People who travel or go out with friends want pictures of themselves from further away than an arm can reach. Our brand wants to sell them a palm-sized camera quadcopter, flown from a phone, that lives in a coat pocket or small bag. We have it made under contract, so it must reach us finished, tested and boxed.

It carries only its own 5-megapixel camera. It should hold its height over a floor, notice walls on every side and a ceiling, know its position outdoors, and show the person being photographed simple colour signs such as a countdown. Beginners will land it hard. They must be able to change the battery and a broken propeller without tools.

The maker assembles electronics and runs a small moulding shop. It moulds one material at a time, and its bench labour is scarce.

| Item | Target or limit |
|---|---|
| Volume | 15,000 a year |
| Flying mass | 55 g |
| Size, propellers turning | 130 × 130 × 55 mm |
| Hover on one charge | 6 minutes |
| Supply | 3.7 V rechargeable pack, 13 W in a hover |
| Hard landing | 6 N, possibly all on one foot |
| Surroundings | dry, 0 to 40 °C, indoors or in calm air |
| Must accept | micro-USB for charging, microSD card, 2.4 GHz Wi-Fi |
| Rules | European radio and EMC rules, UN 38.3 for the battery |
| Factory cost | €70 |
| Hand assembly | 20 minutes |

## Design

**What 55 grams has to carry**

The mass target rules everything. Four small motors come to 17 g and a useful battery to 14 g, so more than half is gone before there is a board, a camera or a body. My running total with everything in is about 62 g, and I size the lift for that: 0.61 N, or 0.15 N from each rotor. The other load is the landing, 6 N, which I put on one foot because beginners don't land level.

**The board as the frame**

The obvious layout is a moulded cross with a board on top. A PC-ABS arm has about an eighth of the stiffness of circuit-board laminate, so it must be twice as thick, about 3.2 mm against 1.6 mm, and the motors still need wires along it. I make the main board the airframe instead. Each motor stands in a pad on two curved struts, and its current runs in their copper. This saves a moulding, a mould and the long motor wires, which helps both the €70 and the 20 minutes.

The struts are 2 mm wide and 1.6 mm thick. With 6 N on one foot, the lever from the motor's axis to their root is 29 mm, so each strut takes 87 Nmm. Its section modulus is 2 × 1.6² / 6 = 0.85 mm³, which gives about 100 MPa. FR4 bears over 300.

**Rotors**

The motors stand on a 65 mm square with 53 mm propellers, so the craft sweeps 118 mm. The limit would allow a 70 mm square and 60 mm propellers. At equal thrust, torque rises with diameter: 13% more current and 28% more heat in the windings. It would also be a larger craft in the pocket. On the 65 mm square I can't go much bigger either, because the front ridge of the crown comes within 27.5 mm of the front rotors' axes, and the tips already run at 26.5.

I drive the propellers directly, with 8 × 20 mm brushed coreless motors. Brushless ones would last longer, but each needs a three-phase drive where a brushed motor needs one transistor. The cost aim settles that.

The motor gives 0.77 mNm per ampere and has 0.7 ohm. I reckon on 1 mNm and 0.2 N of lift at 25,000 rpm. Hover then needs 25,000 × √(0.152 / 0.2) = 21,800 rpm and 0.76 mNm, within the 1 mNm rating. At 26,000 rpm the propeller asks 1.08 mNm, or 1.4 A, just over the rating, so only in bursts. The motor needs 2.1 V for speed and 1.0 V for resistance, and the sagging cell can give that. Each rotor then lifts 0.22 N, so full thrust is 0.88 / 0.61 = 1.44 times the weight. A full cell gives 0.25 N each, or 1.64 times. It is enough to climb, not to fight wind; whether it leaves enough to correct a tilt must be flown. Two bronze sleeves in the motor carry the shaft. Diagonal rotors turn alike, so there are two hands of propeller.

In a hover each motor takes 2.45 V × 0.99 A = 2.43 W. Four take 9.7 W, which leaves 3.3 W of the 13 for the electronics.

**Energy under the belly**

Six minutes at 13 W is 1.3 Wh. A 500 mAh pouch pack holds 1.85 Wh, so 70% of it does the job. A 750 mAh pack would add some 7 g and pull full thrust down to about 1.3 times the weight.

The pack is 25 × 30 × 10 mm, plus its protection board. It hangs on hook tape in a bay that is open below and to the rear, because the space behind the height sensors is shorter than the pack. The keyed plug's grip reaches 6.8 mm below the belly, so fingers can pull it. There is no switch: pulling the plug isolates the craft.

**Where the sensors look**

Two ultrasonic transducers look down through the belly. Five infrared pairs look forward, back, left, right and up. The GPS, compass, barometer, sounder and Wi-Fi module share an upper board, stacked 4 mm above the main board on four six-pin headers. The GPS so has only plastic above it, and the assembler tests this deck by itself. The shop moulds one material at a time, so the infrared windows are plain openings and not clear inserts. That rules out sealing, which dry use allows.

The camera is a bought module. A notch in the upper board holds it at the sides and behind, and a foam pad presses it up against three ribs in the upper shell. Nothing glues it down, so it can be changed. Below the lens stands a board of 8 × 8 colour pixels at 2.4 mm pitch, all on one data line, which needs only six bent pins.

**Mouldings that close without screws**

Bench time is scarce, so shells and legs snap on. At 15,000 craft a year there are 60,000 legs, and moulds earn their keep.

The two shells are PC-ABS with 1 mm walls, 1.8 mm at the nose, 1.2 mm beside and below the display, and one degree of draft. Four hooks on the upper shell catch under lugs on the lower one. Board thickness varies, so the catches slope at 35° and stand 0.1 mm into what they hold. They stay sprung and draw both shells onto the board, while the rims stay 0.2 mm apart. Slides form the wall windows and the nose, and one slide opens the display frame.

The leg is PA6, which can flex as a claw. One shape serves all four corners. It seats the motor, grips it with four ribs, leads the wires up its corners and snaps over the pad by three claws. The mould's steel reaches the barbs through openings at the heads of the outside scoops, so the leg needs no slide.

The propellers are PA6 too. Their bore has three flats that touch a 0.95 mm circle, on a 1 mm shaft, so that they still grip when the nylon has taken up moisture. The foam pads are die-cut.

**Wires, building and mending**

The only loose conductors are eight motor leads, two battery leads and the camera's ribbon. Everything else is soldered or plugged straight onto a board.

The display and the camera go onto the populated main board, and then the sensor deck comes down over the camera. Each motor is pressed into its leg on the bench. The pod snaps up through its pad, and its leads are soldered on top. The lower shell comes up and the upper shell comes down, its lens slot open at the bottom. Tape, propellers and battery follow.

For service the propellers pull off and the battery unplugs. The four hooks can be sprung outward from outside, but their 0.9 mm arms, about 5 mm long, must clear 0.55 mm: 1.5 × 0.9 × 0.55 / 5² is 3% strain, too much for PC-ABS to bear repeatedly. The arms must become longer or thinner.

**Check against the brief**

- Volume, 15,000 a year: not shown. Every piece is moulded, die-cut, bought or made on a board line, but 150,000 mouldings and, at 20 minutes a craft, 5,000 bench hours must be set against the shop's capacity.
- Flying mass, 55 g: missed, at about 62 g. Wall thickness and a full-size pack cost the difference. At 13 W the smallest pack that flies six minutes would save only 30% of 14 g, about 4 g, and leave no reserve, so I ask you below whether 62 g will do.
- Size: met, 118 × 118 × 46 mm against 130 × 130 × 55.
- Hover, 6 minutes: met on paper with 30% of the charge left; a cold or worn cell is to be tested.
- Supply: 3.7 V met. The 13 W is met on paper only if the electronics keep to 3.3 W; to be tested.
- Landing, 6 N on one foot: the struts meet it at about 100 MPa, against over 300. The display frame stands only 0.1 mm off the floor, and on a level landing the struts bend about 0.4 mm, so the frame lands too. That needs a drop test, and if frame or display suffers, the legs must become more than 0.3 mm longer, as the display has only 0.3 mm of room below the main board.
- Surroundings: to be tested; vents and sockets are open.
- Micro-USB and microSD: met, with a socket in the left wall and a card holder in the tail. Wi-Fi: the module is there; its link is to be tested.
- Battery changed without tools: met in layout, by the plug's grip, which reaches 6.8 mm below the belly, and the tape; the force each needs is to be measured.
- Propellers changed without tools: not yet met. I estimate 20 N to pull a propeller off its shaft; to be tested. If the user holds the craft by its body, that puts 100 × 20 / 6, about 330 MPa, in the struts, past the 300 I count on. The bore must grip less before release, and tests have to show how much less still holds in flight when the nylon is damp. The model still has the tight bore, and its mass is still about 62 g.
- Holding height, noticing walls and ceiling, finding position, and readable signs: the sensors and display are there; performance to be tested.
- Radio, EMC and battery rules: to be tested.
- Cost, €70: not costed; parts, moulds and labour must be priced before release. The board as frame, the brushed motors and the single leg shape serve it.
- Finished, tested and boxed: still open. The sensor deck can be tested by itself; the test of the whole craft and the box are yet to be planned.
- Assembly, 20 minutes: to be tested. A pod needs an estimated 65 N to snap on, which may call for a hand press. With the board held by its middle, that would put 100 × 65 / 6, about 1080 MPa, in the struts and break them, so a nest must bear each pad from above while its pod goes on.

The thin spot is thrust. The centre of mass lies an estimated 1.8 mm behind the middle, so the rear rotors carry 53% of the weight and have only 1.37 times their share in hand at 3.7 V. Even for calm air that stays open: if the craft can't hold level near the end of its charge, mass must come off.

The mass must be settled with you before release. Giving up one function wouldn't save 7 g: the GPS module, for one, weighs 1.4 g. Can you accept 62 g?

design.py (build123d, millimetres) builds the pieces and their assembly, and ends with product, the parts list, where each made piece names the folder of its shop programs. Part 1 of 2:

FILE: design.py
"""Palm-sized camera quadcopter whose main circuit board is its airframe. The lens looks along -y; +x is the craft's left."""
import functools
import math

from build123d import *


# ---- Rotor square and heights
MOTOR_PITCH = 65
ARM = MOTOR_PITCH / math.sqrt(2)
ARMS = {"front right": -135, "front left": -45, "rear left": 45, "rear right": 135}
CLOCKWISE, ANTICLOCKWISE = ("front right", "rear left"), ("front left", "rear right")  # seen from above
BOARD_Z, BOARD_T = 23.2, 1.6
BOARD_TOP = BOARD_Z + BOARD_T
SEAM, SHOULDER, CROWN, BELLY = 23.7, 39.5, 43.4, 12
DRAFT = math.tan(math.radians(1))
SHUT_OFF = math.tan(math.radians(3))  # the lean of a window's edges, along which the mould's halves close on each other
PLAY = 0.2  # on each side between a board and a moulding
SLIP, SNUG, CAN_PLAY = 0.15, 0.1, 0.05  # on each side: round a pad, at what locates shells and camera, round the can in its pad
CATCH_SLOPE, DRAW = math.tan(math.radians(35)), 0.1  # every barb's catch slopes, and stands so far into what it holds: it stays sprung and draws tight
SEAM_GAP = 0.2  # the rims stand apart, so that both shells bear on the board

# ---- Main board: each side is one arc that runs from pad to pad
STRUT_CENTRE, STRUT_R, STRUT_W = 48, 29, 2
WINDOW_FROM, WINDOW_TO, WINDOW_R = 16.9, 37.9, 1
TAB_W, TAB_TO = 3, 18.4
PAD_HALF, PAD_R, PAD_NOTCH_AT, PAD_NOTCH_W = 6.2, 1.2, 5.9, 3.2
TONGUE_R, TONGUE_TO, TONGUE_HALF = 7.5, 22.2, 4
HALF_HOLES, HALF_HOLE_D, HALF_HOLE_PITCH = 5, 0.6, 1  # in the tongue's edge; unplated
LEAD_AT, LEAD_APART, LEAD_HOLE = 5.9, 2.1, 0.8

# ---- Shells: the plan at the seam; a diagonal wall is given as |x| + |y|
WALL = 1
EDGE_R, FRAME_WALL, FRAME_BLEND = 0.4, 1.2, 0.8
INSIDE_R = WALL / 2  # in the corners between walls
HALF_W, NOSE_HALF, NOSE_Y, TAIL_Y, BELLY_TAIL_Y = 20.5, 11.8, -22, 21.4, 19.7
DIAGONAL, HAUNCH, HAUNCH_Y = 26, 27.4, 11.1
CROWN_BASE, CROWN_TOP, CROWN_R = 30.8, 22.3, 7
RIDGE_BASE, RIDGE_TOP = 7.9, 6.7
NOSE_WALL = 1.8  # keeps the core free behind the recess
RECESS_HALF, RECESS_TOP, RECESS_BEVEL, RECESS_DEPTH = 10.2, 32.4, 1.8, 0.7
VENT_Y, VENT_PITCH, VENT_W, VENT_LENGTHS = 5, 2, 1, (5.2, 9.2, 10, 9.2, 5.2)
EYE_Z, EYE_X, EYE_SIZE = 30.2, 2.6, (3.4, 4.9)
TAIL_EYE_SIZE, NOSE_EYE_X, TOP_EYE_Y = (2.8, 3.9), 7.2, -14
RIB_V, RIB_W, RIB_OUT, RIB_TOP = 4.3, 3.2, 1.5, 38.8
LUG_OUT, LUG_H, LUG_LEAD = 0.6, 0.5, 0.25  # catch under each rib
BARB, HOOK_T, HOOK_H, HOOK_END = 0.55, 0.9, 2, 0.75  # the barb still catches on the thickest board
HOOK_FREE, HOOK_SLIT = 4.2, 0.05  # the wall is open behind each rib's foot, which springs as the hook's arm
BAFFLE_T, BAFFLE_IN = 1.2, 2.6  # light barriers, which also keep the upper board down
CRADLE_T, CRADLE_RIBS = 1, ((0, -13.4), (-3, -17), (3, -17))  # x and rear end of the ribs that bear on the camera
STRUT_NOTCH, TAB_NOTCH_TOP = (6, 10.8), 25.9
SIDE_NOTCH, NOSE_NOTCH_Y = (2.4, 7.1), -18.6
LOWER_RIM = SEAM - SEAM_GAP
CATCH_Z = LOWER_RIM - LUG_H
BAY_HALF, BAY_FRONT, BAY_Z, BAY_R, FIN_Y = 13, -4, 19.3, 0.8, 12.2
FRAME_FOOT, FRAME_BACK, FRAME_BACK_FOOT = 0.1, -16.2, -17.6
KEEPER_LAP, KEEPER_T, KEEPER_TOP, KEEPER_LEAD, DISPLAY_NIP = 0.5, 1, 4.4, 0.4, 0.04  # two ribs press the display's foot against a keeper at each corner
PLUG_AT, PLUG_WINDOW, PLUG_KEY = (-17.3, 1.8), (3.7, 6.4), 0.8

# ---- Legs, about the motor's axis, +x outward along the arm
LEG_TOP, LEG_TOP_R, LEG_FOOT, LEG_FOOT_R, FOOT_ROUND, FOOT_HOLE, FOOT_BEVEL = 14.4, 1.5, 8.8, 3.7, 1.4, 4.2, 0.4
LEG_WALL = 0.8
SCOOP = ((-0.5, 4.2, 3.4, 0.9), (8, 4.5, 3.25, 0.9), (14, 4.75, 3, 0.85), (17.5, 4.9, 2.6, 0.7), (20, 5, 1.9, 0.4))  # height, back, half width, depth of the arc
CLAW_W, CLAW_BARB, CLAW_H = 2.8, 0.45, 1.3  # as wide as the tip of the tapered blade that moulds the barb
LEG_RIB_T, LEG_GRIP, LEG_SEAT_R = 0.6, 0.1, 3.2  # four crush ribs grip the can 0.2 tight
LEG_POCKET_Z, LEG_POCKET_FROM = 7, 2.1  # corner pockets: a channel for a lead on each side of the rib
RELIEF_Z, RELIEF_HALF = 20.8, 4.9  # slots that let the wall spring with its claw

# ---- Motor 8 x 20, coreless, and propeller
CAN_D, CAN_L, CAN_TOP, CAN_WALL = 8, 20, 37.6, 0.4
MOTOR_Z = CAN_TOP - CAN_L
NECK_D, NECK_H, SHAFT_D, SHAFT_OUT = 2.4, 0.9, 1, 5.2
END_CAP_H, MAGNET_D, MAGNET_Z, WINDING_D, WINDING_T = 3, 5.6, 5.4, 6.8, 0.4
SLEEVE_D, SLEEVE_L = 1.8, 1.5
PROP_Z, PROP_R, HUB_D, HUB_H, BLADE_Z = 38.8, 26.5, 3.4, 7.2, 3.3
PROP_GRIP, BORE_CORNER_R = SHAFT_D - 0.05, 0.42  # the bore is a rounded triangle, whose three flats still bite when the nylon is damp and warm
BORE_DEPTH = CAN_TOP + NECK_H + SHAFT_OUT - PROP_Z  # blind: the hub stops on the shaft's end, clear of the motor's neck
DIMPLE_D, DIMPLE_DEPTH = 0.6, 0.8
BLADE_LAND, BLADE_RISE = 0.45, 0.7
BLADE = ((1, 2.4, 32, 1.1), (4, 4.4, 32, 1), (7.5, 6, 30, 0.95), (11, 6.9, 25, 0.9), (14.5, 7.2, 20, 0.85), (18, 7, 16.5, 0.8),
         (21, 6.3, 14, 0.75), (23.5, 5, 12.5, 0.7), (25.2, 3.5, 12, 0.65), (26.1, 2.1, 11.5, 0.6), (PROP_R, 0.8, 11.5, 0.55))  # radius, width, pitch angle, thickness
BLADE_HEADING = {"front right": -45, "front left": 45, "rear left": -40, "rear right": 40}

# ---- Board-to-board joints: 1.27 mm headers
PIN_PITCH, PIN_D, PIN_HOLE, HEADER_W, HEADER_H, PIN_TAIL = 1.27, 0.45, 0.65, 1.5, 1, 0.3
STACK_AT, STACK_PINS, STACK_GAP, CONTACT_D = 15.4, 6, 4, 0.9
UPPER_Z, UPPER_T, UPPER_INSET, UPPER_R, UPPER_FRONT = BOARD_TOP + STACK_GAP, 1, 1.6, 5, -19.8
UPPER_TOP = UPPER_Z + UPPER_T
ELBOW_RISE = 1.6
DISPLAY_PINS, DISPLAY_PINS_Y, DISPLAY_PIN_REACH = 6, -17.7, 3.6
DISPLAY_W, DISPLAY_H, DISPLAY_T, DISPLAY_BACK, DISPLAY_Z = 20, 21.3, 0.8, -19, 1.6
LED_ROWS, LED_PITCH, LED_FIRST = 8, 2.4, 1.2
RISER_W, RISER_H, RISER_T, RISER_BACK, RISER_Z = 9.2, 12, 0.8, -12.2, UPPER_TOP  # it stands on the upper board, behind the camera
RISER_PINS, RISER_PINS_Y = 4, -10.6

# ---- Camera, sensors, sockets, battery
LENS_Z, LENS_D, LENS_Y, LENS_L, GLASS_D, LENS_THREAD = 30.3, 9.4, -26.3, 3, 6.2, 7
CAMERA_W, CAMERA_L, CAMERA_BACK, CAMERA_LEAD, MOUNT_D = 8, 6.1, -13.8, 0.4, 9.2
CAMERA_PAD, CAMERA_PAD_Y = (7, 3, 2), -15.6  # free size: the camera squeezes it to 1.5
RIBBON_W, RIBBON_T, RIBBON_RISE, RIBBON_TAIL = 12.5, 0.3, 0.4, 2.5  # the stiffened tail, 24 ways at 0.5
FLEX_W, FLEX_T = 7, 0.12  # the ribbon between camera and tail
RIBBON_SOCKET, RIBBON_SOCKET_Y = (14, 3.2, 1.1), -9
IR_BODY, IR_DOME, IR_SET_BACK = (3, 1.6, 2.8), 1.25, 2.9
SONAR_AT, SONAR_D, SONAR_H, SONAR_Z, SONAR_PINS, SONAR_PIN_D, SONAR_HOLE = (7.5, -10), 9.8, 7, 13, 5, 0.7, 0.9
USB_MOUTH_X, USB_L, USB_W, USB_H, USB_FLARE = 22, 5.2, 7.5, 2.45, 0.3  # micro-USB B
CARD_HOLDER, CARD_MOUTH_Y = (13.2, 14, 1.85), 20.2  # microSD
SOCKET, SOCKET_PITCH, SOCKET_PIN_D, SOCKET_HOLE = (3.2, 5.9, 7.5), 2.54, 0.9, 1.2
PLUG_DEPTH, PLUG_NECK, PLUG_GRIP = 5, 5, (4.4, 7.4, 5.5)  # the grip stands 6.8 below the belly, with a gap of 1.3 for a nail
CELL_LEAD_D, CELL_LEAD_PITCH, CELL_LEAD_BEND = 1.7, 1.8, 5.2  # AWG 22 in silicone
GPS_AT, GPS_W, GPS_H = (0, -4.2), 10, 1.8
SOUNDER_AT, SOUNDER_W, SOUNDER_H, WIFI_AT, WIFI = (0, 7.6), 12, 3, (0, 4), (12, 12, 1.8)
BAROMETER_AT, BAROMETER, FOAM, FOAM_R = (-10, 0), (3, 5, 1), (5, 7, 3), 1
TAPE_HALF, TAPE_FROM, TAPE_TO, TAPE_T = 12.4, -3.4, 14.2, 0.75
BATTERY, CELL_GUARD = (25, 30, 10), (23, 2, 7)  # pouch cell 102530, and the taped protection board on its tabs, at the bay's open end
BATTERY_Y, BATTERY_TOP = TAPE_FROM + BATTERY[1] / 2, BAY_Z - 2 * TAPE_T

ON_FLOOR = (Align.CENTER, Align.CENTER, Align.MIN)
HANGING = (Align.CENTER, Align.CENTER, Align.MAX)
WALL_U = DIAGONAL / math.sqrt(2)


def hand(angle):
    """+1 on the craft's left, -1 on its right: the two sides mirror each other."""
    return 1 if abs(angle) < 90 else -1


def on_arm(angle, u, v=0):
    """The point u along an arm and v across it."""
    c, s = math.cos(math.radians(angle)), math.sin(math.radians(angle))
    return u * c - hand(angle) * v * s, u * s + hand(angle) * v * c


def pin_row(count):
    return [(k - (count - 1) / 2) * PIN_PITCH for k in range(count)]


def by_corner(s, t):
    """On a motor pad: s from the motor's axis toward the corner that takes the leads, t across that line."""
    return ARM + (s + t) / math.sqrt(2), (s - t) / math.sqrt(2)


def sonar_pins(side):
    step = SONAR_PINS / 2 / math.sqrt(2)
    return [(side * (SONAR_AT[0] + k * step), SONAR_AT[1] + k * step) for k in (-1, 1)]


STACK_HOLES = {name: [on_arm(a, STACK_AT, v) for v in pin_row(STACK_PINS)] for name, a in ARMS.items()}
LEAD_HOLES = {name: [on_arm(a, *by_corner(LEAD_AT, k * LEAD_APART / 2)) for k in (1, -1)] for name, a in ARMS.items()}
SOCKET_HOLES = [(PLUG_AT[0], PLUG_AT[1] + k * SOCKET_PITCH / 2) for k in (1, -1)]
SIDE_IR_X, TAIL_IR_Y, NOSE_IR_Y = HALF_W - UPPER_INSET - IR_SET_BACK + 0.1, TAIL_Y - UPPER_INSET - IR_SET_BACK + 0.1, UPPER_FRONT + IR_SET_BACK - 0.1
# Infrared pairs on the upper board: x, y of the part's back, and the way it looks
EMITTERS = {"front": (-NOSE_EYE_X, NOSE_IR_Y, -90), "left": (SIDE_IR_X, EYE_X, 0), "rear": (-EYE_X, TAIL_IR_Y, 90), "right": (-SIDE_IR_X, -EYE_X, 180)}
RECEIVERS = {"front": (NOSE_EYE_X, NOSE_IR_Y, -90), "left": (SIDE_IR_X, -EYE_X, 0), "rear": (EYE_X, TAIL_IR_Y, 90), "right": (-SIDE_IR_X, EYE_X, 180)}
TOP_IR_Y = RISER_H - IR_SET_BACK + 0.1


# ---------------------------------------------------------------- shared bodies
def both_sides(points):
    return [*points, *[(-x, y) for x, y in reversed(points)]]


def plan(inset, tail=TAIL_Y, nose_front=0, nose_side=0):
    """The body's corners, so far inside the seam's outline; the nose's front and sides may lie further in."""
    half, nose, front = HALF_W - inset, NOSE_HALF - inset - nose_side, NOSE_Y + inset + nose_front
    diagonal, haunch = DIAGONAL - inset * math.sqrt(2), HAUNCH - inset * math.sqrt(2)
    step, back = HAUNCH_Y - inset, tail - inset
    return both_sides([(nose, front), (nose, nose - diagonal), (half, half - diagonal), (half, haunch - half),
                       (haunch - step, step), (diagonal - step, step), (diagonal - back, back)])


def lean(z):
    """How far the draft has drawn a shell's wall in at this height."""
    return abs(z - SEAM) * DRAFT


def is_tall(shape):
    return shape.bounding_box().size.Z > 10


def at_height(edges, z):
    """Those of the edges that lie level at this height."""
    return edges.filter_by(lambda e: all(abs(end.Z - z) < 0.01 for end in e.vertices()))


def tapered(*levels):
    """A ruled body through outlines, each given as (height, corners)."""
    with BuildPart() as body:
        for z, corners in levels:
            with BuildSketch(Plane.XY.offset(z)):
                Polygon(*corners, align=None)
        loft(ruled=True)
    return body.part


def oblong(x0, x1, y0, y1):
    return [(x0, y0), (x1, y0), (x1, y1), (x0, y1)]


def arm_oblong(angle, u0, u1, v0, v1):
    return [on_arm(angle, u, v) for u, v in oblong(u0, u1, v0, v1)][::hand(angle)]


def arm_section(angle, v):
    """An upright plane along an arm, v beside its middle: x runs outward, y up."""
    x_dir = Vector(*on_arm(angle, 1))
    return Plane(on_arm(angle, 0, v), x_dir=x_dir, z_dir=x_dir.cross(Vector(0, 0, 1)))


@functools.cache
def board_notches(z0, z1, tab_z1):
    """Where the struts and the USB tongue pass the walls, and the four tabs, which locate the shells."""
    with BuildSketch() as nose_lip:
        with Locations((0, -STRUT_CENTRE)):
            Circle(STRUT_R - PLAY)
        Rectangle(2 * RECESS_HALF + 0.6, 2 * STRUT_CENTRE, mode=Mode.INTERSECT)
    with BuildPart() as notches:
        with BuildSketch(Plane.XY.offset(z0)):
            for a in ARMS.values():
                for side in (-1, 1) if a > 0 else (1,):
                    v0, v1 = sorted(side * v for v in STRUT_NOTCH)
                    Polygon(*arm_oblong(a, WALL_U - 2, WALL_U + 3, v0, v1), align=None)
            Polygon(*oblong(HALF_W - 1.6, HALF_W + 2, -TONGUE_HALF - PLAY, TONGUE_HALF + PLAY), align=None)
            with GridLocations(2 * HALF_W - 1, sum(SIDE_NOTCH), 2, 2):
                Rectangle(3, SIDE_NOTCH[1] - SIDE_NOTCH[0])
        extrude(amount=z1 - z0)
        with BuildSketch(Plane.XY.offset(z0)):
            Polygon(*oblong(-NOSE_HALF - 1, NOSE_HALF + 1, NOSE_Y - 1, NOSE_NOTCH_Y), align=None)
            add(nose_lip.sketch, mode=Mode.SUBTRACT)
            Rectangle(2 * RECESS_HALF - 6, 2 * STRUT_CENTRE, mode=Mode.SUBTRACT)
        extrude(amount=z1 - z0)
        with BuildSketch(Plane.XY.offset(z0)):
            for a in ARMS.values():
                Polygon(*arm_oblong(a, WALL_U - 2, WALL_U + 2, -TAB_W / 2 - SNUG, TAB_W / 2 + SNUG), align=None)
        extrude(amount=tab_z1 - z0)
    return notches.part


# ---------------------------------------------------------------- upper shell
@functools.cache
def upper_body(inset):
    """The upper shell's outside (inset 0), or a body so far inside it; the corners between its walls are rounded."""
    front = (NOSE_WALL - WALL) * inset / WALL
    low, high = SHOULDER - inset, CROWN - inset
    with BuildPart() as body:
        add(tapered(*[(z, plan(inset + (z - SEAM) * DRAFT, nose_front=front)) for z in (SEAM - 2 * inset, low)]))
        for z, across in ((low, CROWN_BASE), (high, CROWN_TOP)):
            with BuildSketch(Plane.XY.offset(z)):
                RectangleRounded(across - 0.8 * inset, across - 0.8 * inset, CROWN_R - 0.4 * inset, rotation=45)
        loft(ruled=True)
        add(tapered(*[(z, oblong(-half, half, NOSE_Y + inset + front + lean(z), 0))
                      for z, half in ((low, RIDGE_BASE - 0.75 * inset), (high, RIDGE_TOP - 0.75 * inset))]))
        slopes = body.faces().filter_by_position(Axis.Z, low + 1, high - 1).edges()
        valleys = slopes.filter_by_position(Axis.Z, low + 1, high - 1).filter_by_position(Axis.Y, NOSE_Y + 3, -CROWN_R)
        fillet(at_height(slopes, low) + valleys, INSIDE_R + inset)
        walls = body.faces().filter_by(is_tall).edges()
        if inset:
            fillet(walls.filter_by_position(Axis.Z, SEAM, high + 1) + at_height(body.edges(), high), INSIDE_R)
        else:
            fillet(body.edges().filter_by(is_tall) + at_height(walls, low).filter_by_position(Axis.Y, NOSE_Y + 3, TAIL_Y), EDGE_R)
            fillet(at_height(body.edges(), high).filter_by_position(Axis.Y, NOSE_Y + 3, TAIL_Y), EDGE_R)
    return body.part


@functools.cache
def side_eyes():
    """Infrared windows, by the way their slide draws."""
    eyes = {}
    for way, size, apart, reach in (("+X", EYE_SIZE, EYE_X, HALF_W), ("-X", EYE_SIZE, EYE_X, HALF_W), ("+Y", TAIL_EYE_SIZE, EYE_X, TAIL_Y), ("-Y", EYE_SIZE, NOSE_EYE_X, -NOSE_Y)):
        out = Vector(1, 0, 0) if way[1] == "X" else Vector(0, 1, 0)
        out *= 1 if way[0] == "+" else -1
        with BuildPart() as pair:
            with BuildSketch(Plane(out * (reach - 2.2) + Vector(0, 0, EYE_Z), x_dir=Vector(0, 0, 1).cross(out), z_dir=out)):
                with Locations((-apart, 0), (apart, 0)):
                    SlotOverall(size[1], size[0], rotation=90)
            extrude(amount=4)
        eyes[way] = pair.part
    return eyes


@functools.cache
def nose_opening():
    """The bevelled recess round the lens, and the lens's slot, open downward with a lead-in."""
    face = Plane.XZ.offset(-NOSE_Y - lean(LENS_Z))
    with BuildPart() as opening:
        for depth in (-RECESS_DEPTH / 2, RECESS_DEPTH):
            half, top = (v - RECESS_BEVEL * depth / RECESS_DEPTH for v in (RECESS_HALF, RECESS_TOP))
            with BuildSketch(face.offset(-depth)):
                Polygon(*oblong(-half, half, SEAM - 1, top), align=None)
        loft(ruled=True)
        with BuildSketch(face.offset(1)):
            with Locations((0, LENS_Z)):
                Circle(MOUNT_D / 2 + PLAY)
                Rectangle(MOUNT_D + 2 * PLAY, LENS_Z - SEAM + 1, align=(Align.CENTER, Align.MAX))
            with Locations((0, SEAM - 0.2)):
                Trapezoid(MOUNT_D + 2 * PLAY + 1.2, 1.6, 60, align=(Align.CENTER, Align.MIN))
        extrude(amount=-1.4 - NOSE_WALL)
    return opening.part


@functools.cache
def crown_openings():
    with BuildPart() as openings:
        with BuildSketch(Plane.XY.offset(CROWN - WALL - 0.5)):
            for k, length in enumerate(VENT_LENGTHS):
                with Locations(((k - 2) * VENT_PITCH, VENT_Y)):
                    SlotOverall(length, VENT_W, rotation=90)
            with Locations((-EYE_X, TOP_EYE_Y), (EYE_X, TOP_EYE_Y)):
                SlotOverall(EYE_SIZE[1], EYE_SIZE[0], rotation=90)
        extrude(amount=WALL + 1)
    return openings.part


def rib_out(z):
    """How far a rib stands out of its diagonal wall's foot at this height."""
    return RIB_OUT - (RIB_OUT + 0.3) * (z - SEAM) / (RIB_TOP - SEAM)


def along_rib(angle, back, *levels):
    """A body on a rib's line, from back to the levels, each given as (height, reach, half width)."""
    return tapered(*[(z, arm_oblong(angle, WALL_U + back, WALL_U + out, RIB_V - half, RIB_V + half)) for z, out, half in levels])


def rib(angle):
    return along_rib(angle, -0.6, (SEAM, RIB_OUT, RIB_W / 2), (RIB_TOP, rib_out(RIB_TOP), RIB_W / 2 - 0.2))


def rib_hollow(angle):
    """Behind a rib: the opening in the wall that frees the hook's arm, flared toward the rim, and a groove above it."""
    behind = lambda z, half: (z, rib_out(z) - HOOK_T, half)
    head, out, half = behind(SEAM + HOOK_FREE, RIB_W / 2 + HOOK_SLIT)
    foot = SEAM - 0.1
    flare = (head - foot) * SHUT_OFF
    return [along_rib(angle, -2, (foot, out + flare, half + flare), (head, out, half)),
            along_rib(angle, -2, behind(head, RIB_W / 2 - HOOK_T), behind(RIB_TOP - 2, RIB_W / 2 - HOOK_T - 0.1))]


@functools.cache
def hooks():
    """The barbed ends of the four ribs, which catch under the lower shell's lugs and draw both shells onto the board."""
    outer, end = WALL_U + RIB_OUT, SEAM - HOOK_H
    stem, tip = outer - HOOK_T, WALL_U + LUG_OUT - BARB
    catch = lambda u: (u, CATCH_Z + DRAW + (u - WALL_U - LUG_OUT) * CATCH_SLOPE)
    with BuildPart() as barbs:
        for a in ARMS.values():
            with BuildSketch(arm_section(a, RIB_V)):
                Polygon((stem, SEAM), catch(stem), catch(tip), (tip, catch(tip)[1] - 0.2), (outer - HOOK_END, end), (outer, end), (outer, SEAM), align=None)
            extrude(amount=RIB_W / 2, both=True)
    return barbs.part


@functools.cache
def upper_room():
    """The upper shell's inside, with the ribs' hollows, the three baffles and the camera's cradle, whose middle rib also parts the upward infrared pair."""
    with BuildPart() as room:
        add(upper_body(WALL))
        for a in ARMS.values():
            add(rib_hollow(a))
        for turn, reach in ((0, HALF_W), (90, TAIL_Y), (180, HALF_W)):
            baffle = tapered(*[(z, oblong(reach - WALL - BAFFLE_IN - more, reach, -BAFFLE_T / 2 - more, BAFFLE_T / 2 + more))
                               for z, more in ((UPPER_TOP + 1.5 * PLAY, -0.1), (CROWN - 2, 0.05))])
            add(baffle, rotation=(0, 0, turn), mode=Mode.SUBTRACT)
        for x, end in CRADLE_RIBS:
            add(tapered(*[(z, oblong(x - CRADLE_T / 2 - more, x + CRADLE_T / 2 + more, NOSE_Y, end + more))
                          for z, more in ((LENS_Z + CAMERA_W / 2, -0.05), (CROWN, 0.05))]), mode=Mode.SUBTRACT)
    return room.part


@functools.cache
def make_upper_shell():
    with BuildPart() as shell:
        add(upper_body(0))
        for a in ARMS.values():
            add(rib(a))
        add(upper_room(), mode=Mode.SUBTRACT)
        add(hooks())
        add(board_notches(BOARD_Z, BOARD_TOP, TAB_NOTCH_TOP), mode=Mode.SUBTRACT)
        add(nose_opening(), mode=Mode.SUBTRACT)
        add(crown_openings(), mode=Mode.SUBTRACT)
        for pair in side_eyes().values():
            add(pair, mode=Mode.SUBTRACT)
    return shell.part


# ---------------------------------------------------------------- lower shell
def frame_back(z):
    return FRAME_BACK_FOOT + (FRAME_BACK - FRAME_BACK_FOOT) * (z - FRAME_FOOT) / (BELLY - FRAME_FOOT)


def belly_plan(inset, z):
    """The lower shell's corners at this height; its inside (inset WALL) is open at the front."""
    front, frame = (-3, FRAME_WALL) if inset else (0, 0)
    return plan(inset + (SEAM - z) * DRAFT, BELLY_TAIL_Y, front, frame - inset)


def with_frame(inset, *levels):
    """The belly through these levels, and the display frame blended in under it."""
    front, frame = (-3, FRAME_WALL) if inset else (0, 0)
    with BuildPart() as body:
        add(tapered(*levels))
        add(tapered(*[(z, oblong(-half, half, NOSE_Y + inset + front + lean(z), frame_back(z) - inset))
                      for z in (FRAME_FOOT + frame, BELLY + inset) for half in [NOSE_HALF - frame - lean(z)]]))
        fillet(body.edges().filter_by(Axis.X).sort_by_distance((0, FRAME_BACK - inset, BELLY + inset))[0], FRAME_BLEND + inset)
    return body.part


def battery_bay(inset):
    """The bay, open below and to the rear, where its walls end as fins (inset 0), or its hump inside the shell."""
    levels = [(z, inset + (BAY_Z - z) * DRAFT - 0.1) for z in (BELLY - 1, BAY_Z + inset)]
    with BuildPart() as bay:
        add(tapered(*[(z, oblong(-BAY_HALF - out, BAY_HALF + out, BAY_FRONT - out, TAIL_Y)) for z, out in levels]))
        fillet(bay.edges().filter_by_position(Axis.Z, BELLY, BAY_Z - 1).filter_by_position(Axis.Y, NOSE_Y, 0), BAY_R + inset)
        fillet(at_height(bay.edges(), BAY_Z + inset).filter_by_position(Axis.Y, NOSE_Y, FIN_Y), INSIDE_R + inset)
        if not inset:
            add(tapered(*[(z, both_sides([(half - 1, fin - 1.2), (half + 0.2, fin), (HALF_W, fin), (HALF_W, TAIL_Y)]))
                          for z, out in levels for half, fin in [(BAY_HALF + out, FIN_Y - out)]]))
    return bay.part


@functools.cache
def lower_body():
    """The lower shell's outside, with display frame and battery bay."""
    with BuildPart() as body:
        add(with_frame(0, *[(z, belly_plan(0, z)) for z in (BELLY, LOWER_RIM)]))
        corners = body.edges().filter_by(is_tall).filter_by_position(Axis.Y, FRAME_BACK + 1, TAIL_Y)
        fillet(corners + at_height(body.edges(), BELLY).filter_by_position(Axis.Y, FRAME_BACK + 3, TAIL_Y), EDGE_R)
        fillet(body.edges().group_by(Axis.Z)[0].filter_by(lambda e: abs(e.center().X) > 1), EDGE_R)
        add(battery_bay(0), mode=Mode.SUBTRACT)
    return body.part


@functools.cache
def lower_inside():
    """The lower shell's inside, rounded in its corners: deep as far as the haunches, and shallow over the bay behind them."""
    floor, roof, rim = BELLY + WALL, BAY_Z + WALL, SEAM + WALL
    with BuildPart() as shallow:
        add(tapered(*[(z, both_sides([(x + 1.5, y - 1.5), tail])) for z in (roof, rim) for (x, y), tail in [belly_plan(WALL, z)[5:7]]]))
        fillet(shallow.edges().filter_by_position(Axis.Y, HAUNCH_Y, TAIL_Y).filter_by_position(Axis.Z, 0, SEAM), INSIDE_R)
    with BuildPart() as inside:
        add(with_frame(WALL, *[(z, both_sides(belly_plan(WALL, z)[:5])) for z in (floor, rim)]))
        add(battery_bay(WALL), mode=Mode.SUBTRACT)
        edges = inside.edges().filter_by_position(Axis.Y, DISPLAY_BACK, TAIL_Y)
        round_floor = at_height(edges, floor).filter_by(lambda e: e.center().Y > FRAME_BACK + 2 or abs(e.center().X) > 1)
        over_hump = edges.filter_by_position(Axis.Y, HAUNCH_Y - 1.5 * WALL, TAIL_Y).filter_by_position(Axis.Z, floor + 1, roof + 1)
        fillet(round_floor + over_hump + edges.filter_by(is_tall) + at_height(edges, FRAME_FOOT + FRAME_WALL), INSIDE_R)
        add(shallow.part)
    return inside.part


@functools.cache
def socket_mouths():
    """Notches in the lower shell for the USB socket and the card holder."""
    with BuildPart() as notches:
        with Locations((HALF_W, 0, BOARD_Z - USB_H - PLAY)):
            Box(3.2, USB_W + 2 * PLAY, 4, align=ON_FLOOR)
        with Locations((0, BELLY_TAIL_Y, BOARD_Z - CARD_HOLDER[2] - PLAY)):
            Box(CARD_HOLDER[0] + 2 * PLAY, 6, 3, align=ON_FLOOR)
        with Locations((0, BELLY_TAIL_Y, BAY_Z + WALL)):
            Box(10.8, 4, 3, align=ON_FLOOR)
    return notches.part


@functools.cache
def belly_openings():
    """Wells for the two transducers, and the keyed window of the battery plug."""
    with BuildPart() as openings:
        with Locations(*[(side * SONAR_AT[0], SONAR_AT[1], BELLY - 0.5) for side in (-1, 1)]):
            Cone(SONAR_D / 2 + 0.8, SONAR_D / 2, 0.8, align=ON_FLOOR)
            Cylinder(SONAR_D / 2 + PLAY, WALL + 1, align=ON_FLOOR)
        with BuildSketch(Plane.XY.offset(BELLY - 0.5)) as window:
            with Locations(PLUG_AT):
                Rectangle(*PLUG_WINDOW)
            chamfer(window.vertices().group_by(Axis.X)[-1], PLUG_KEY)
        extrude(amount=WALL + 1)
    return openings.part


@functools.cache
def lower_room():
    with BuildPart() as room:
        add(lower_inside())
        with Locations(*[(side * SONAR_AT[0], SONAR_AT[1], BELLY + WALL) for side in (-1, 1)]):
            Cone(SONAR_D / 2 + PLAY, SONAR_D / 2 + PLAY + 0.12, SEAM - BELLY, align=ON_FLOOR)
        face = DISPLAY_BACK - DISPLAY_T
        for side in (-1, 1):  # a rib behind the display and a keeper before it, each with a lead-in
            x = side * 2 * LED_PITCH
            add(tapered(*[(z, oblong(x - half, x + half, DISPLAY_BACK + gap, FRAME_BACK + 0.2))
                          for z, half, gap in ((FRAME_FOOT, 0.6, -DISPLAY_NIP), (KEEPER_TOP - 1, 0.55, -DISPLAY_NIP), (BELLY + WALL / 2, 0.45, 2 * PLAY))]), mode=Mode.SUBTRACT)
            add(tapered(*[(z, oblong(*sorted((side * (DISPLAY_W / 2 - KEEPER_LAP), side * NOSE_HALF)), face - KEEPER_T, face - gap))
                          for z, gap in ((FRAME_FOOT, 0), (KEEPER_TOP - 1, 0), (KEEPER_TOP, KEEPER_LEAD))]), mode=Mode.SUBTRACT)
    return room.part


@functools.cache
def lugs():
    """A lead-in above, and a sloping catch below."""
    root, tip = WALL_U - 0.4, WALL_U + LUG_OUT
    with BuildPart() as catches:
        for a in ARMS.values():
            with BuildSketch(arm_section(a, RIB_V)):
                Polygon((root, CATCH_Z - (tip - root) * CATCH_SLOPE), (tip, CATCH_Z), (tip, LOWER_RIM - LUG_LEAD), (tip - LUG_LEAD, LOWER_RIM), (root, LOWER_RIM), align=None)
            extrude(amount=RIB_W / 2, both=True)
    return catches.part


@functools.cache
def make_lower_shell():
    with BuildPart() as shell:
        add(lower_body())
        add(lugs())
        add(lower_room(), mode=Mode.SUBTRACT)
        add(board_notches(BOARD_Z, SEAM + 1, SEAM + 1), mode=Mode.SUBTRACT)
        add(socket_mouths(), mode=Mode.SUBTRACT)
        add(belly_openings(), mode=Mode.SUBTRACT)
    return shell.part


# ---------------------------------------------------------------- leg
CLAW_SIDES = (-90, 0, 90)
CLAW_AT = PAD_NOTCH_AT + SLIP


@functools.cache
def leg_skin():
    """Square under the pad, round at the foot, with a scoop on three sides and a shallow flute on the inner one."""
    with BuildPart() as skin:
        for z, across, r in ((0, LEG_FOOT, LEG_FOOT_R), (BOARD_TOP, LEG_TOP, LEG_TOP_R)):
            with BuildSketch(Plane.XY.offset(z)):
                RectangleRounded(across, across, r)
        loft(ruled=True)
        fillet(skin.edges().group_by(Axis.Z)[0], FOOT_ROUND)
        for turn in CLAW_SIDES:
            add(scoop(), rotation=(0, 0, turn), mode=Mode.SUBTRACT)
        add(tapered(*[(z, [(-back, -half), (-back, half), (-back - 2, half + 2.4), (-back - 2, -half - 2.4)])
                      for z, back, half in ((1, 4.5, 1), (BOARD_TOP + 0.5, 6, 3.6))]), mode=Mode.SUBTRACT)
    return skin.part


@functools.cache
def scoop():
    with BuildPart() as cutter:
        for z, back, half, sag in SCOOP:
            with BuildSketch(Plane.XY.offset(z)):
                with BuildLine():
                    ThreePointArc((back + sag, -half), (back, 0), (back + sag, half))
                    Polyline((back + sag, half), (back + 3, half + 0.3), (back + 3, -half - 0.3), (back + sag, -half))
                make_face()
        loft()
    return cutter.part


def claw_catch(u):
    """A point of a claw's sloping catch, which bears on the pad's upper edge and draws the leg up against the pad."""
    return u, BOARD_TOP - DRAW + (PAD_NOTCH_AT - u) * CATCH_SLOPE


def window_half(z):
    """Half the width of the window under a claw, which narrows toward the barb."""
    return CLAW_W / 2 + (BOARD_TOP + 0.4 - z) * SHUT_OFF


@functools.cache
def claw_windows():
    """From the head of each scoop up to its claw's barb: the mould's steel reaches the barb through these."""
    z, back, *_ = SCOOP[-1]
    mouth, inner = z - 0.2, back + 0.25
    tip = claw_catch(PAD_NOTCH_AT - CLAW_BARB - 0.03)
    with BuildPart() as window:
        with BuildSketch(Plane.XZ):
            Polygon((inner, mouth), (CLAW_AT + 0.1, mouth), claw_catch(CLAW_AT), tip, (tip[0] - (tip[1] - BOARD_Z) * SHUT_OFF, BOARD_Z), align=None)
        extrude(amount=CLAW_W, both=True)
        add(tapered(*[(height, oblong(back, LEG_TOP, -window_half(height), window_half(height))) for height in (mouth - 0.1, BOARD_TOP + 0.5)]), mode=Mode.INTERSECT)
    with BuildPart() as windows:
        for turn in CLAW_SIDES:
            add(window.part, rotation=(0, 0, turn))
    return windows.part


@functools.cache
def claws():
    top, tip, outer = BOARD_TOP + CLAW_H, PAD_NOTCH_AT - CLAW_BARB, LEG_TOP / 2
    with BuildPart() as three:
        for turn in CLAW_SIDES:
            with BuildSketch(arm_section(turn, 0)):
                Polygon((CLAW_AT, BOARD_Z - 0.2), (outer - 0.5, BOARD_Z - 0.2), (outer, BOARD_TOP), (outer - 0.2, top), (CLAW_AT + 0.1, top),
                        (tip, claw_catch(tip)[1] + 0.15), claw_catch(tip), claw_catch(CLAW_AT), align=None)
            extrude(amount=CLAW_W / 2, both=True)
    return three.part


@functools.cache
def leg_rib():
    """A rib with a lead-in, a face that grips the can, and a shoulder for the can's end."""
    grip, top = CAN_D / 2 - LEG_GRIP, BOARD_Z + 0.1
    with BuildPart() as one:
        with BuildSketch(Plane.XZ):
            Polygon((LEG_SEAT_R - 0.3, 0), (9, 0), (9, top), (grip + 0.4, top), (grip, top - 0.8), (grip, MOTOR_Z), (LEG_SEAT_R, MOTOR_Z), align=None)
        extrude(amount=1, both=True)
        add(tapered(*[(z, oblong(0, 10, -half, half)) for z, half in ((0, LEG_RIB_T / 2 + 0.24), (top, LEG_RIB_T / 2))]), mode=Mode.INTERSECT)
    return one.part


@functools.cache
def leg_room():
    """The leg's inside with its four ribs, the claws' reliefs, the pad's seat and the hole in the foot."""
    back = SCOOP[-1][1] - LEG_WALL
    with BuildPart() as room:
        for z, half, r in ((1, 3.3, 2.4), (12, back - 0.3, 1), (BOARD_Z, back + 0.05, 0.6)):
            with BuildSketch(Plane.XY.offset(z)):
                RectangleRounded(2 * half, 2 * half, r)
        loft(ruled=True)
        for x, reach in ((1, 5.9), (-1, 5)):
            for y in (-1, 1):
                for z, near, far_x, far_y in ((LEG_POCKET_Z, LEG_POCKET_FROM + 0.15, 3.2, 3.2), (BOARD_Z, LEG_POCKET_FROM, reach, 5.9)):
                    with BuildSketch(Plane.XY.offset(z)):
                        with Locations((x * (near + far_x) / 2, y * (near + far_y) / 2)):
                            RectangleRounded(far_x - near, far_y - near, (far_y - near) / 3)
                loft(ruled=True)
        for turn in CLAW_SIDES:
            for side in (-1, 1):
                add(tapered(*[(z, oblong(back + LEG_WALL + near, CLAW_AT + far, *sorted((side * (window_half(z) - 0.05), side * (RELIEF_HALF + far)))))
                              for z, near, far in ((RELIEF_Z, 0.1, -0.1), (BOARD_Z, 0, 0.1))]), rotation=(0, 0, turn))
        with PolarLocations(0, 4, 45):
            add(leg_rib(), mode=Mode.SUBTRACT)
        with BuildSketch(Plane.XY.offset(BOARD_Z)):
            RectangleRounded(2 * (PAD_HALF + SLIP), 2 * (PAD_HALF + SLIP), PAD_R)
            with Locations((-PAD_HALF, 0)):
                Rectangle(4, 11.4)
            for turn in (-45, 45):
                Rectangle(LEG_TOP, 1, rotation=turn, align=(Align.MIN, Align.CENTER))
        extrude(amount=BOARD_T)
        Cylinder(FOOT_HOLE / 2, 1, align=ON_FLOOR)
    return room.part


@functools.cache
def make_leg():
    with BuildPart() as leg:
        add(leg_skin())
        add(leg_room(), mode=Mode.SUBTRACT)
        add(claws())
        add(claw_windows(), mode=Mode.SUBTRACT)
        chamfer(leg.faces().sort_by(Axis.Z)[0].inner_wires()[0].edges(), FOOT_BEVEL)
    return leg.part


# ---------------------------------------------------------------- propellers
def blade_line(station, y, turn):
    """Height of a blade's flat underside, y across it; turn is +1 anticlockwise and -1 clockwise, seen from above."""
    return BLADE_Z - 0.4 + BLADE_RISE * (station[0] / PROP_R) ** 2 + turn * y * math.tan(math.radians(station[2]))


def propeller(turn):
    with BuildPart() as blade:
        for station in BLADE:
            r, width, _, thickness = station
            lead, trail = [(y, blade_line(station, y, turn)) for y in (turn * width / 2, -turn * width / 2)]
            crest = (turn * width / 8, blade_line(station, turn * width / 8, turn) + thickness)
            with BuildSketch(Plane.YZ.offset(r)):
                with BuildLine():
                    edges = [(y, z + BLADE_LAND) for y, z in (lead, trail)]
                    Polyline(edges[0], lead, trail, edges[1])
                    Spline(edges[1], crest, edges[0])
                make_face()
        loft()
    with BuildPart() as prop:
        with BuildSketch(Plane.XZ):
            with BuildLine():
                r, grip, dimple = HUB_D / 2, PROP_GRIP / 2, DIMPLE_D / 2
                Polyline((dimple + 0.3, HUB_H), (dimple + 0.05, HUB_H), (dimple, HUB_H - DIMPLE_DEPTH), (0, HUB_H - DIMPLE_DEPTH), (0, 0.5), (grip - 0.05, 0.5),
                         (grip + 0.25, 0), (r - 0.08, 0), (r, BLADE_Z - 1.2), (r, BLADE_Z + 1.2), (r - 0.04, HUB_H - 1.8))
                ThreePointArc((r - 0.04, HUB_H - 1.8), (r - 0.36, HUB_H - 0.7), (dimple + 0.3, HUB_H))
            make_face()
        revolve(axis=Axis.Z)
        with PolarLocations(0, 2):
            add(blade.part)
        with BuildSketch() as bore:
            RegularPolygon(grip, 3, major_radius=False)
            fillet(bore.vertices(), BORE_CORNER_R)
        extrude(amount=BORE_DEPTH, mode=Mode.SUBTRACT)
    return prop.part


@functools.cache
def make_clockwise_propeller():
    return propeller(-1)


@functools.cache
def make_anticlockwise_propeller():
    return propeller(1)


# ---------------------------------------------------------------- circuit boards, bare
@functools.cache
def main_board_outline():
    with BuildSketch() as window:
        Polygon(*arm_oblong(45, WINDOW_FROM, WINDOW_TO, -12, 12), align=None)
        with Locations((STRUT_CENTRE, 0), (0, STRUT_CENTRE)):
            Circle(STRUT_R + STRUT_W, mode=Mode.SUBTRACT)
        fillet(window.vertices(), WINDOW_R)
        Polygon(*arm_oblong(45, WINDOW_FROM - 1, TAB_TO, -TAB_W / 2, TAB_W / 2), align=None, mode=Mode.SUBTRACT)
        fillet([v for v in window.vertices() if abs(v.X - v.Y) < TAB_W and v.X + v.Y < DIAGONAL - 1], 0.5)
    with BuildSketch() as tongue:
        with Locations((TONGUE_TO - TONGUE_R, 0)):
            Circle(TONGUE_R)
            Rectangle(3 * TONGUE_R, 2 * TONGUE_HALF, mode=Mode.INTERSECT)
    with BuildSketch() as outline:
        Rectangle(MOTOR_PITCH - 1, MOTOR_PITCH - 1)
        with PolarLocations(STRUT_CENTRE, 4):
            Circle(STRUT_R, mode=Mode.SUBTRACT)
        add(tongue.sketch)
        fillet([v for v in outline.vertices() if abs(abs(v.Y) - TONGUE_HALF) < 0.01], 0.5)
        spread = math.degrees((HALF_HOLES - 1) * HALF_HOLE_PITCH / TONGUE_R)
        with Locations((TONGUE_TO - TONGUE_R, 0)), PolarLocations(TONGUE_R, HALF_HOLES, -spread / 2, spread, endpoint=True):
            Circle(HALF_HOLE_D / 2, mode=Mode.SUBTRACT)
        with PolarLocations(ARM, 4, 45):
            RectangleRounded(2 * PAD_HALF, 2 * PAD_HALF, PAD_R)
            for turn in CLAW_SIDES:
                with Locations(Rot(0, 0, turn) * Pos(PAD_NOTCH_AT + 1, 0)):
                    RectangleRounded(2, PAD_NOTCH_W + 1, 0.5, mode=Mode.SUBTRACT)
            Circle(CAN_D / 2 + CAN_PLAY, mode=Mode.SUBTRACT)
        with PolarLocations(0, 4):
            add(window.sketch, mode=Mode.SUBTRACT)
    return outline.sketch


@functools.cache
def upper_board_outline():
    half, tail = HALF_W - UPPER_INSET, TAIL_Y - UPPER_INSET
    diagonal, ear = DIAGONAL - UPPER_INSET * math.sqrt(2), NOSE_HALF - UPPER_INSET - 0.6
    notch = CAMERA_W / 2 + SNUG
    with BuildSketch() as outline:  # its notch locates the camera at both sides and behind
        Polygon(*both_sides([(notch, CAMERA_BACK + SNUG), (notch, UPPER_FRONT), (ear, UPPER_FRONT), (ear, ear - diagonal),
                             (half, half - diagonal), (half, diagonal - half), (diagonal - tail, tail)]), align=None)
        fillet([v for v in outline.vertices() if v.Y > -10], UPPER_R / 2)
        fillet([v for v in outline.vertices() if v.Y < -10], 0.5)
    return outline.sketch


@functools.cache
def upright_outline(width, height):
    with BuildSketch() as outline:
        RectangleRounded(width, height, 0.5, align=(Align.CENTER, Align.MIN))
    return outline.sketch


def board(outline, thickness, *holes):
    with BuildPart() as bare:
        extrude(outline, thickness)
        for d, places in holes:
            with Locations(*places):
                Hole(d / 2)
    return bare.part


DISPLAY_FEED = [(x, DISPLAY_PINS_Y) for x in pin_row(DISPLAY_PINS)]
DISPLAY_HOLES = [(x, BOARD_Z - ELBOW_RISE - DISPLAY_Z) for x in pin_row(DISPLAY_PINS)]
RISER_FEED = [(x, RISER_PINS_Y) for x in pin_row(RISER_PINS)]
RISER_HOLES = [(x, UPPER_TOP + ELBOW_RISE - RISER_Z) for x in pin_row(RISER_PINS)]


def make_main_board():
    return board(main_board_outline(), BOARD_T, (PIN_HOLE, sum(STACK_HOLES.values(), DISPLAY_FEED)), (LEAD_HOLE, sum(LEAD_HOLES.values(), [])),
                 (SONAR_HOLE, sonar_pins(1) + sonar_pins(-1)), (SOCKET_HOLE, SOCKET_HOLES))


def make_upper_board():
    return board(upper_board_outline(), UPPER_T, (PIN_HOLE, sum(STACK_HOLES.values(), RISER_FEED)))


def make_display_board():
    return board(upright_outline(DISPLAY_W, DISPLAY_H), DISPLAY_T, (PIN_HOLE, DISPLAY_HOLES))


def make_camera_board():
    return board(upright_outline(RISER_W, RISER_H), RISER_T, (PIN_HOLE, RISER_HOLES))


# ---------------------------------------------------------------- die-cut pads
def pad(size):
    with BuildPart() as cut:
        with BuildSketch():
            RectangleRounded(size[0], size[1], FOAM_R)
        extrude(amount=size[2])
    return cut.part


def make_barometer_foam():
    return pad(FOAM)


def make_camera_pad():
    return pad(CAMERA_PAD)

# ---------------------------------------------------------------- bought: motor
def turned(*profile):
    """A round body about z, from its (radius, height) corners."""
    with BuildPart() as body:
        with BuildSketch(Plane.XZ):
            Polygon(*profile, align=None)
        revolve(axis=Axis.Z)
    return body.part


def make_motor_can():
    r, inner, seat = CAN_D / 2, CAN_D / 2 - CAN_WALL, SLEEVE_D / 2
    with BuildPart() as can:
        add(turned((inner, 0), (r, 0), (r, CAN_L), (NECK_D / 2, CAN_L), (NECK_D / 2, CAN_L + NECK_H), (seat, CAN_L + NECK_H), (seat, MAGNET_Z),
                   (NECK_D / 2, MAGNET_Z), (NECK_D / 2, CAN_L - CAN_WALL), (inner, CAN_L - CAN_WALL)))
        fillet([e for e in can.edges().filter_by(GeomType.CIRCLE) if abs(e.radius - r) < 0.01 and e.center().Z > 1], 0.35)
    return can.part


def make_motor_magnet():
    return turned(*oblong(NECK_D / 2, MAGNET_D / 2, MAGNET_Z, CAN_L - 1))


def make_motor_sleeve():
    return turned(*oblong(SHAFT_D / 2 + 0.02, SLEEVE_D / 2, 0, SLEEVE_L))


def make_motor_end_cap():
    r = CAN_D / 2 - CAN_WALL
    with BuildPart() as cap:
        add(turned((0, 0), (r, 0), (r, END_CAP_H), (r - 0.8, END_CAP_H), (r - 0.8, 1), (0, 1)))
        with Locations((0, -1.02, 1), (0, 1.02, 1)):  # brushes
            Box(4, 0.4, 1.4, align=ON_FLOOR)
    return cap.part


def make_motor_shaft():
    r, top = SHAFT_D / 2, CAN_L + NECK_H + SHAFT_OUT
    return turned((0, 1.05), (0.8, 1.05), (0.8, END_CAP_H + 0.6), (r, END_CAP_H + 0.6), (r, top - 0.15), (r - 0.15, top), (0, top))


def make_motor_winding():
    """A self-supporting cup; its hub takes the rotor's thrust against the lower sleeve."""
    r, floor, hub = WINDING_D / 2, END_CAP_H + 0.6, MAGNET_Z - 0.05
    return turned((SHAFT_D / 2, floor), (r, floor), (r, CAN_L - 1.2), (r - WINDING_T, CAN_L - 1.2), (r - WINDING_T, floor + 1.2),
                  (SLEEVE_D / 2, floor + 1.2), (SLEEVE_D / 2, hub), (SHAFT_D / 2, hub))


# ---------------------------------------------------------------- bought: camera (z from its back toward the subject)
CAMERA_REACH = CAMERA_BACK - LENS_Y


def make_camera_holder():
    with BuildPart() as holder:
        Box(CAMERA_W, CAMERA_W, CAMERA_L, align=ON_FLOOR)
        chamfer(holder.edges().filter_by(Axis.Z) + holder.edges().group_by(Axis.Z)[0].sort_by(Axis.Y)[1:], CAMERA_LEAD)
        with Locations((0, 0, CAMERA_L)):
            Cylinder(MOUNT_D / 2, CAMERA_REACH - LENS_L - 0.6 - CAMERA_L, align=ON_FLOOR)
        with Locations((0, 0, 1.2)):
            Cylinder(LENS_THREAD / 2, CAMERA_REACH, align=ON_FLOOR, mode=Mode.SUBTRACT)  # M7 x 0.35 lens mount
            Box(4.4, 4.4, 0.6, align=ON_FLOOR)  # sensor
    return holder.part


def make_lens_barrel():
    r, neck, top = LENS_D / 2, LENS_THREAD / 2, CAMERA_REACH
    return turned((2.2, 4), (neck, 4), (neck, top - LENS_L), (r, top - LENS_L), (r, top - 0.2), (r - 0.2, top), (GLASS_D / 2 + 0.2, top),
                  (GLASS_D / 2, top - 0.2), (GLASS_D / 2, top - 1.6), (1.4, top - 1.6), (1.4, top - 3), (2.2, top - 4))


def make_lens_glass():
    with BuildPart() as glass:
        with BuildSketch(Plane.XZ):
            with BuildLine():
                Polyline((0, CAMERA_REACH - 0.05), (0, CAMERA_REACH - 1.6), (GLASS_D / 2, CAMERA_REACH - 1.6), (GLASS_D / 2, CAMERA_REACH - 0.5))
                TangentArc((0, CAMERA_REACH - 0.05), (GLASS_D / 2, CAMERA_REACH - 0.5), tangent=(1, 0))
            make_face()
        revolve(axis=Axis.Z)
    return glass.part


def make_camera_ribbon():
    """From under the sensor, in one free bend of eight thicknesses, back into its socket on the same board."""
    low, reach = BOARD_TOP + RIBBON_RISE - LENS_Z, RIBBON_SOCKET_Y + 0.6 - CAMERA_BACK
    bend = -CAMERA_W / 2 - low
    with BuildPart() as ribbon:
        with BuildSketch(Plane.YZ):
            with Locations((-CAMERA_W / 2, FLEX_T - bend)):
                Circle(bend)
                Circle(bend - FLEX_T, mode=Mode.SUBTRACT)
                Rectangle(bend, bend, align=(Align.MAX, Align.MIN), mode=Mode.INTERSECT)
            Polygon(*oblong(low, low + FLEX_T, -reach, FLEX_T - bend), align=None)
        extrude(amount=FLEX_W / 2, both=True)
        with Locations((0, low + RIBBON_T / 2, -reach)):
            Box(RIBBON_W, RIBBON_T, RIBBON_TAIL, align=ON_FLOOR)
    return ribbon.part


def make_ribbon_socket():
    """Its slot is as high as the spring contacts leave it, so that they press on the ribbon."""
    with BuildPart() as socket:
        Box(*RIBBON_SOCKET, align=ON_FLOOR)
        with Locations((0, 0.6, RIBBON_RISE)):
            Box(RIBBON_W, 3, RIBBON_T - 0.04, align=(Align.CENTER, Align.MAX, Align.MIN), mode=Mode.SUBTRACT)
    return socket.part


# ---------------------------------------------------------------- bought: sensors and modules
def make_infrared_part():
    """Side-looking, its dome toward +x."""
    with BuildPart() as part:
        Box(IR_BODY[1], IR_BODY[0], IR_BODY[2], align=(Align.MIN, Align.CENTER, Align.MIN))
        with Locations((IR_BODY[1], 0, IR_BODY[2] / 2)):
            Sphere(IR_DOME, rotation=(0, 90, 0))
    return part.part


def make_sonar_case():
    r = SONAR_D / 2
    with BuildPart() as case:
        add(turned((0, 0.3), (r - 1.1, 0.3), (r - 0.9, 0), (r - 0.2, 0), (r, 0.2), (r, SONAR_H), (r - 0.7, SONAR_H), (r - 0.7, 0.7), (0, 0.7)))
        for inner, outer, spokes, start in ((0.85, 1.85, 4, 45), (2.2, 3.2, 8, 0)):
            with BuildSketch():
                Circle(outer)
                Circle(inner, mode=Mode.SUBTRACT)
                with PolarLocations(2, spokes, start):
                    Rectangle(4, 0.35, mode=Mode.SUBTRACT)
            extrude(amount=1, mode=Mode.SUBTRACT)
    return case.part


def make_sonar_element():
    """Cone, piezo disc, base and two pins."""
    r = SONAR_D / 2 - 0.7
    with BuildPart() as element:
        add(turned((0, 2), (3.3, 0.9), (3.4, 1.1), (0.6, 2.4), (0.6, 3.2), (3.4, 3.2), (3.4, 3.7), (2, 3.7), (2, SONAR_H - 1.2), (r, SONAR_H - 1.2), (r, SONAR_H), (0, SONAR_H)))
        with Locations((-SONAR_PINS / 2, 0, SONAR_H), (SONAR_PINS / 2, 0, SONAR_H)):
            Cylinder(SONAR_PIN_D / 2, BOARD_TOP + PIN_TAIL - SONAR_Z - SONAR_H, align=ON_FLOOR)
    return element.part


def make_gps_receiver():
    with BuildPart() as receiver:
        Box(GPS_W, GPS_W, GPS_H, align=ON_FLOOR)
    return receiver.part


def make_gps_patch():
    with BuildPart() as patch:
        Box(GPS_W - 0.4, GPS_W - 0.4, 2, align=ON_FLOOR)
        chamfer(patch.edges().filter_by(Axis.Z), 0.5)
        with Locations((0, 0.6, 2)):
            Cylinder(3.6, 0.05, align=ON_FLOOR)
            Cone(1.2, 0.6, 0.5, align=ON_FLOOR)
    return patch.part


def make_sounder():
    with BuildPart() as sounder:
        Box(SOUNDER_W, SOUNDER_W, SOUNDER_H, align=ON_FLOOR)
        chamfer(sounder.edges().filter_by(Axis.Z), 0.8)
        with Locations((0, 0, SOUNDER_H)):
            Hole(1.3, 1.5)
    return sounder.part


def make_wifi_module():
    with BuildPart() as module:
        Box(WIFI[0], WIFI[1], 0.6, align=ON_FLOOR)
        Box(WIFI[0] - 1, WIFI[1] - 1, WIFI[2], align=ON_FLOOR)
    return module.part


def make_barometer():
    with BuildPart() as sensor:
        Box(*BAROMETER, align=ON_FLOOR)
        with Locations((0, 1.2, BAROMETER[2]), (0, -1.2, BAROMETER[2])):
            Hole(0.25, 0.4)
    return sensor.part


# ---------------------------------------------------------------- bought: connectors
def make_stack_header():
    with BuildPart() as header:
        Box(HEADER_W, STACK_PINS * PIN_PITCH, HEADER_H, align=ON_FLOOR)
        with GridLocations(0, PIN_PITCH, 1, STACK_PINS):
            Hole(PIN_D / 2)
    return header.part


def make_stack_pin():
    r, top = PIN_D / 2, STACK_GAP - 0.8
    return turned((0, -BOARD_T - PIN_TAIL), (r, -BOARD_T - PIN_TAIL), (r, top - 0.2), (r - 0.1, top), (0, top))


def make_stack_socket():
    with BuildPart() as socket:
        Box(HEADER_W + 0.2, STACK_PINS * PIN_PITCH + 0.3, STACK_GAP - HEADER_H, align=HANGING)
        with GridLocations(0, PIN_PITCH, 1, STACK_PINS):
            Hole(CONTACT_D / 2)
    return socket.part


def make_stack_contact():
    """A cup that grips the pin, with a tail through the upper board."""
    r, cup, mouth, tail = PIN_D / 2, CONTACT_D / 2, HEADER_H - STACK_GAP, UPPER_T + PIN_TAIL
    return turned((0, -0.5), (r - 0.005, -0.5), (r - 0.005, mouth + 0.2), (r + 0.1, mouth), (cup, mouth), (cup, 0), (r, 0), (r, tail), (0, tail))


def elbow_header(count, thickness, reach):
    """Pins that rise from a board of this thickness and turn toward -y."""
    with BuildPart() as header:
        Box(count * PIN_PITCH, HEADER_W, HEADER_H, align=ON_FLOOR)
        for x in pin_row(count):
            with BuildLine(Plane.YZ.offset(x)):
                FilletPolyline((0, -thickness - PIN_TAIL), (0, ELBOW_RISE), (-reach, ELBOW_RISE), radius=0.45)
            with BuildSketch(Plane.XY.offset(-thickness - PIN_TAIL)):
                with Locations((x, 0)):
                    Circle(PIN_D / 2)
            sweep()
    return header.part


def make_display_header():
    return elbow_header(DISPLAY_PINS, BOARD_T, DISPLAY_PIN_REACH)


def make_camera_header():
    return elbow_header(RISER_PINS, UPPER_T, RISER_PINS_Y - RISER_BACK + RISER_T + PIN_TAIL)


def usb_section(inset):
    """Micro-USB B, standard mount, its bevelled side on the board: the mouth is 6.9 x 1.85, inside a 0.3 shell."""
    half, low = USB_W / 2 - inset, inset - USB_H
    with BuildSketch(Plane.YZ) as section:
        Polygon(*both_sides([(half, low), (half, -inset - 1), (half - 0.9, -inset)]), align=None)
        fillet(section.vertices(), 0.55 - inset)
    return section.sketch


def make_usb_shell():
    with BuildPart() as shell:
        for inset, mode in ((0, Mode.ADD), (0.3, Mode.SUBTRACT)):
            extrude(usb_section(inset), USB_L, dir=(-1, 0, 0), mode=mode)
            loft([usb_section(inset).moved(Pos(-0.5, 0, 0)), usb_section(inset - USB_FLARE)], ruled=True, mode=mode)
        Box(2, 2 * USB_W, 1, align=ON_FLOOR, mode=Mode.SUBTRACT)
        with Locations((0, 0, -0.5)):
            Box(1, USB_W - 2, 1, align=ON_FLOOR, mode=Mode.SUBTRACT)
    return shell.part


def make_usb_insert():
    with BuildPart() as insert:
        extrude(usb_section(0.3), USB_L, dir=(-1, 0, 0))
        Box(7, USB_W, 2 * USB_H, mode=Mode.SUBTRACT)
        with Locations((-0.6, 0, 0.9 - USB_H)):
            Box(3, 5, 0.6, align=(Align.MAX, Align.CENTER, Align.CENTER))
    return insert.part


def make_card_holder():
    """For a microSD card, 11 x 15 x 1."""
    width, length, height = CARD_HOLDER
    with BuildPart() as holder:
        Box(width, length, height, align=(Align.CENTER, Align.MAX, Align.MAX))
        Box(width - 0.4, 1.5, height - 0.2, align=(Align.CENTER, Align.MAX, Align.MAX), mode=Mode.SUBTRACT)
        with Locations((0, 0, -0.5)):
            Box(11.2, length - 1, height - 0.7, align=(Align.CENTER, Align.MAX, Align.MAX), mode=Mode.SUBTRACT)
        with Locations((0, 11, -height)):  # thumb cut in the cover
            Cylinder(12, 0.4, align=ON_FLOOR, mode=Mode.SUBTRACT)
    return holder.part


def plug_section(less):
    with BuildSketch() as section:
        Rectangle(SOCKET[0] - less, SOCKET[1] - less)
        chamfer(section.vertices().group_by(Axis.X)[-1], PLUG_KEY - 0.2 - 0.3 * less)
    return section.sketch


def make_battery_socket():
    with BuildPart() as socket:
        extrude(plug_section(0), -SOCKET[2])
        extrude(plug_section(0.9).moved(Pos(0, 0, -SOCKET[2])), PLUG_DEPTH, mode=Mode.SUBTRACT)
        with Locations(*[(0, k * SOCKET_PITCH / 2, BOARD_T + PIN_TAIL) for k in (-1, 1)]):
            Cylinder(SOCKET_PIN_D / 2, BOARD_T + PIN_TAIL + SOCKET[2] - 1, align=HANGING)
    return socket.part
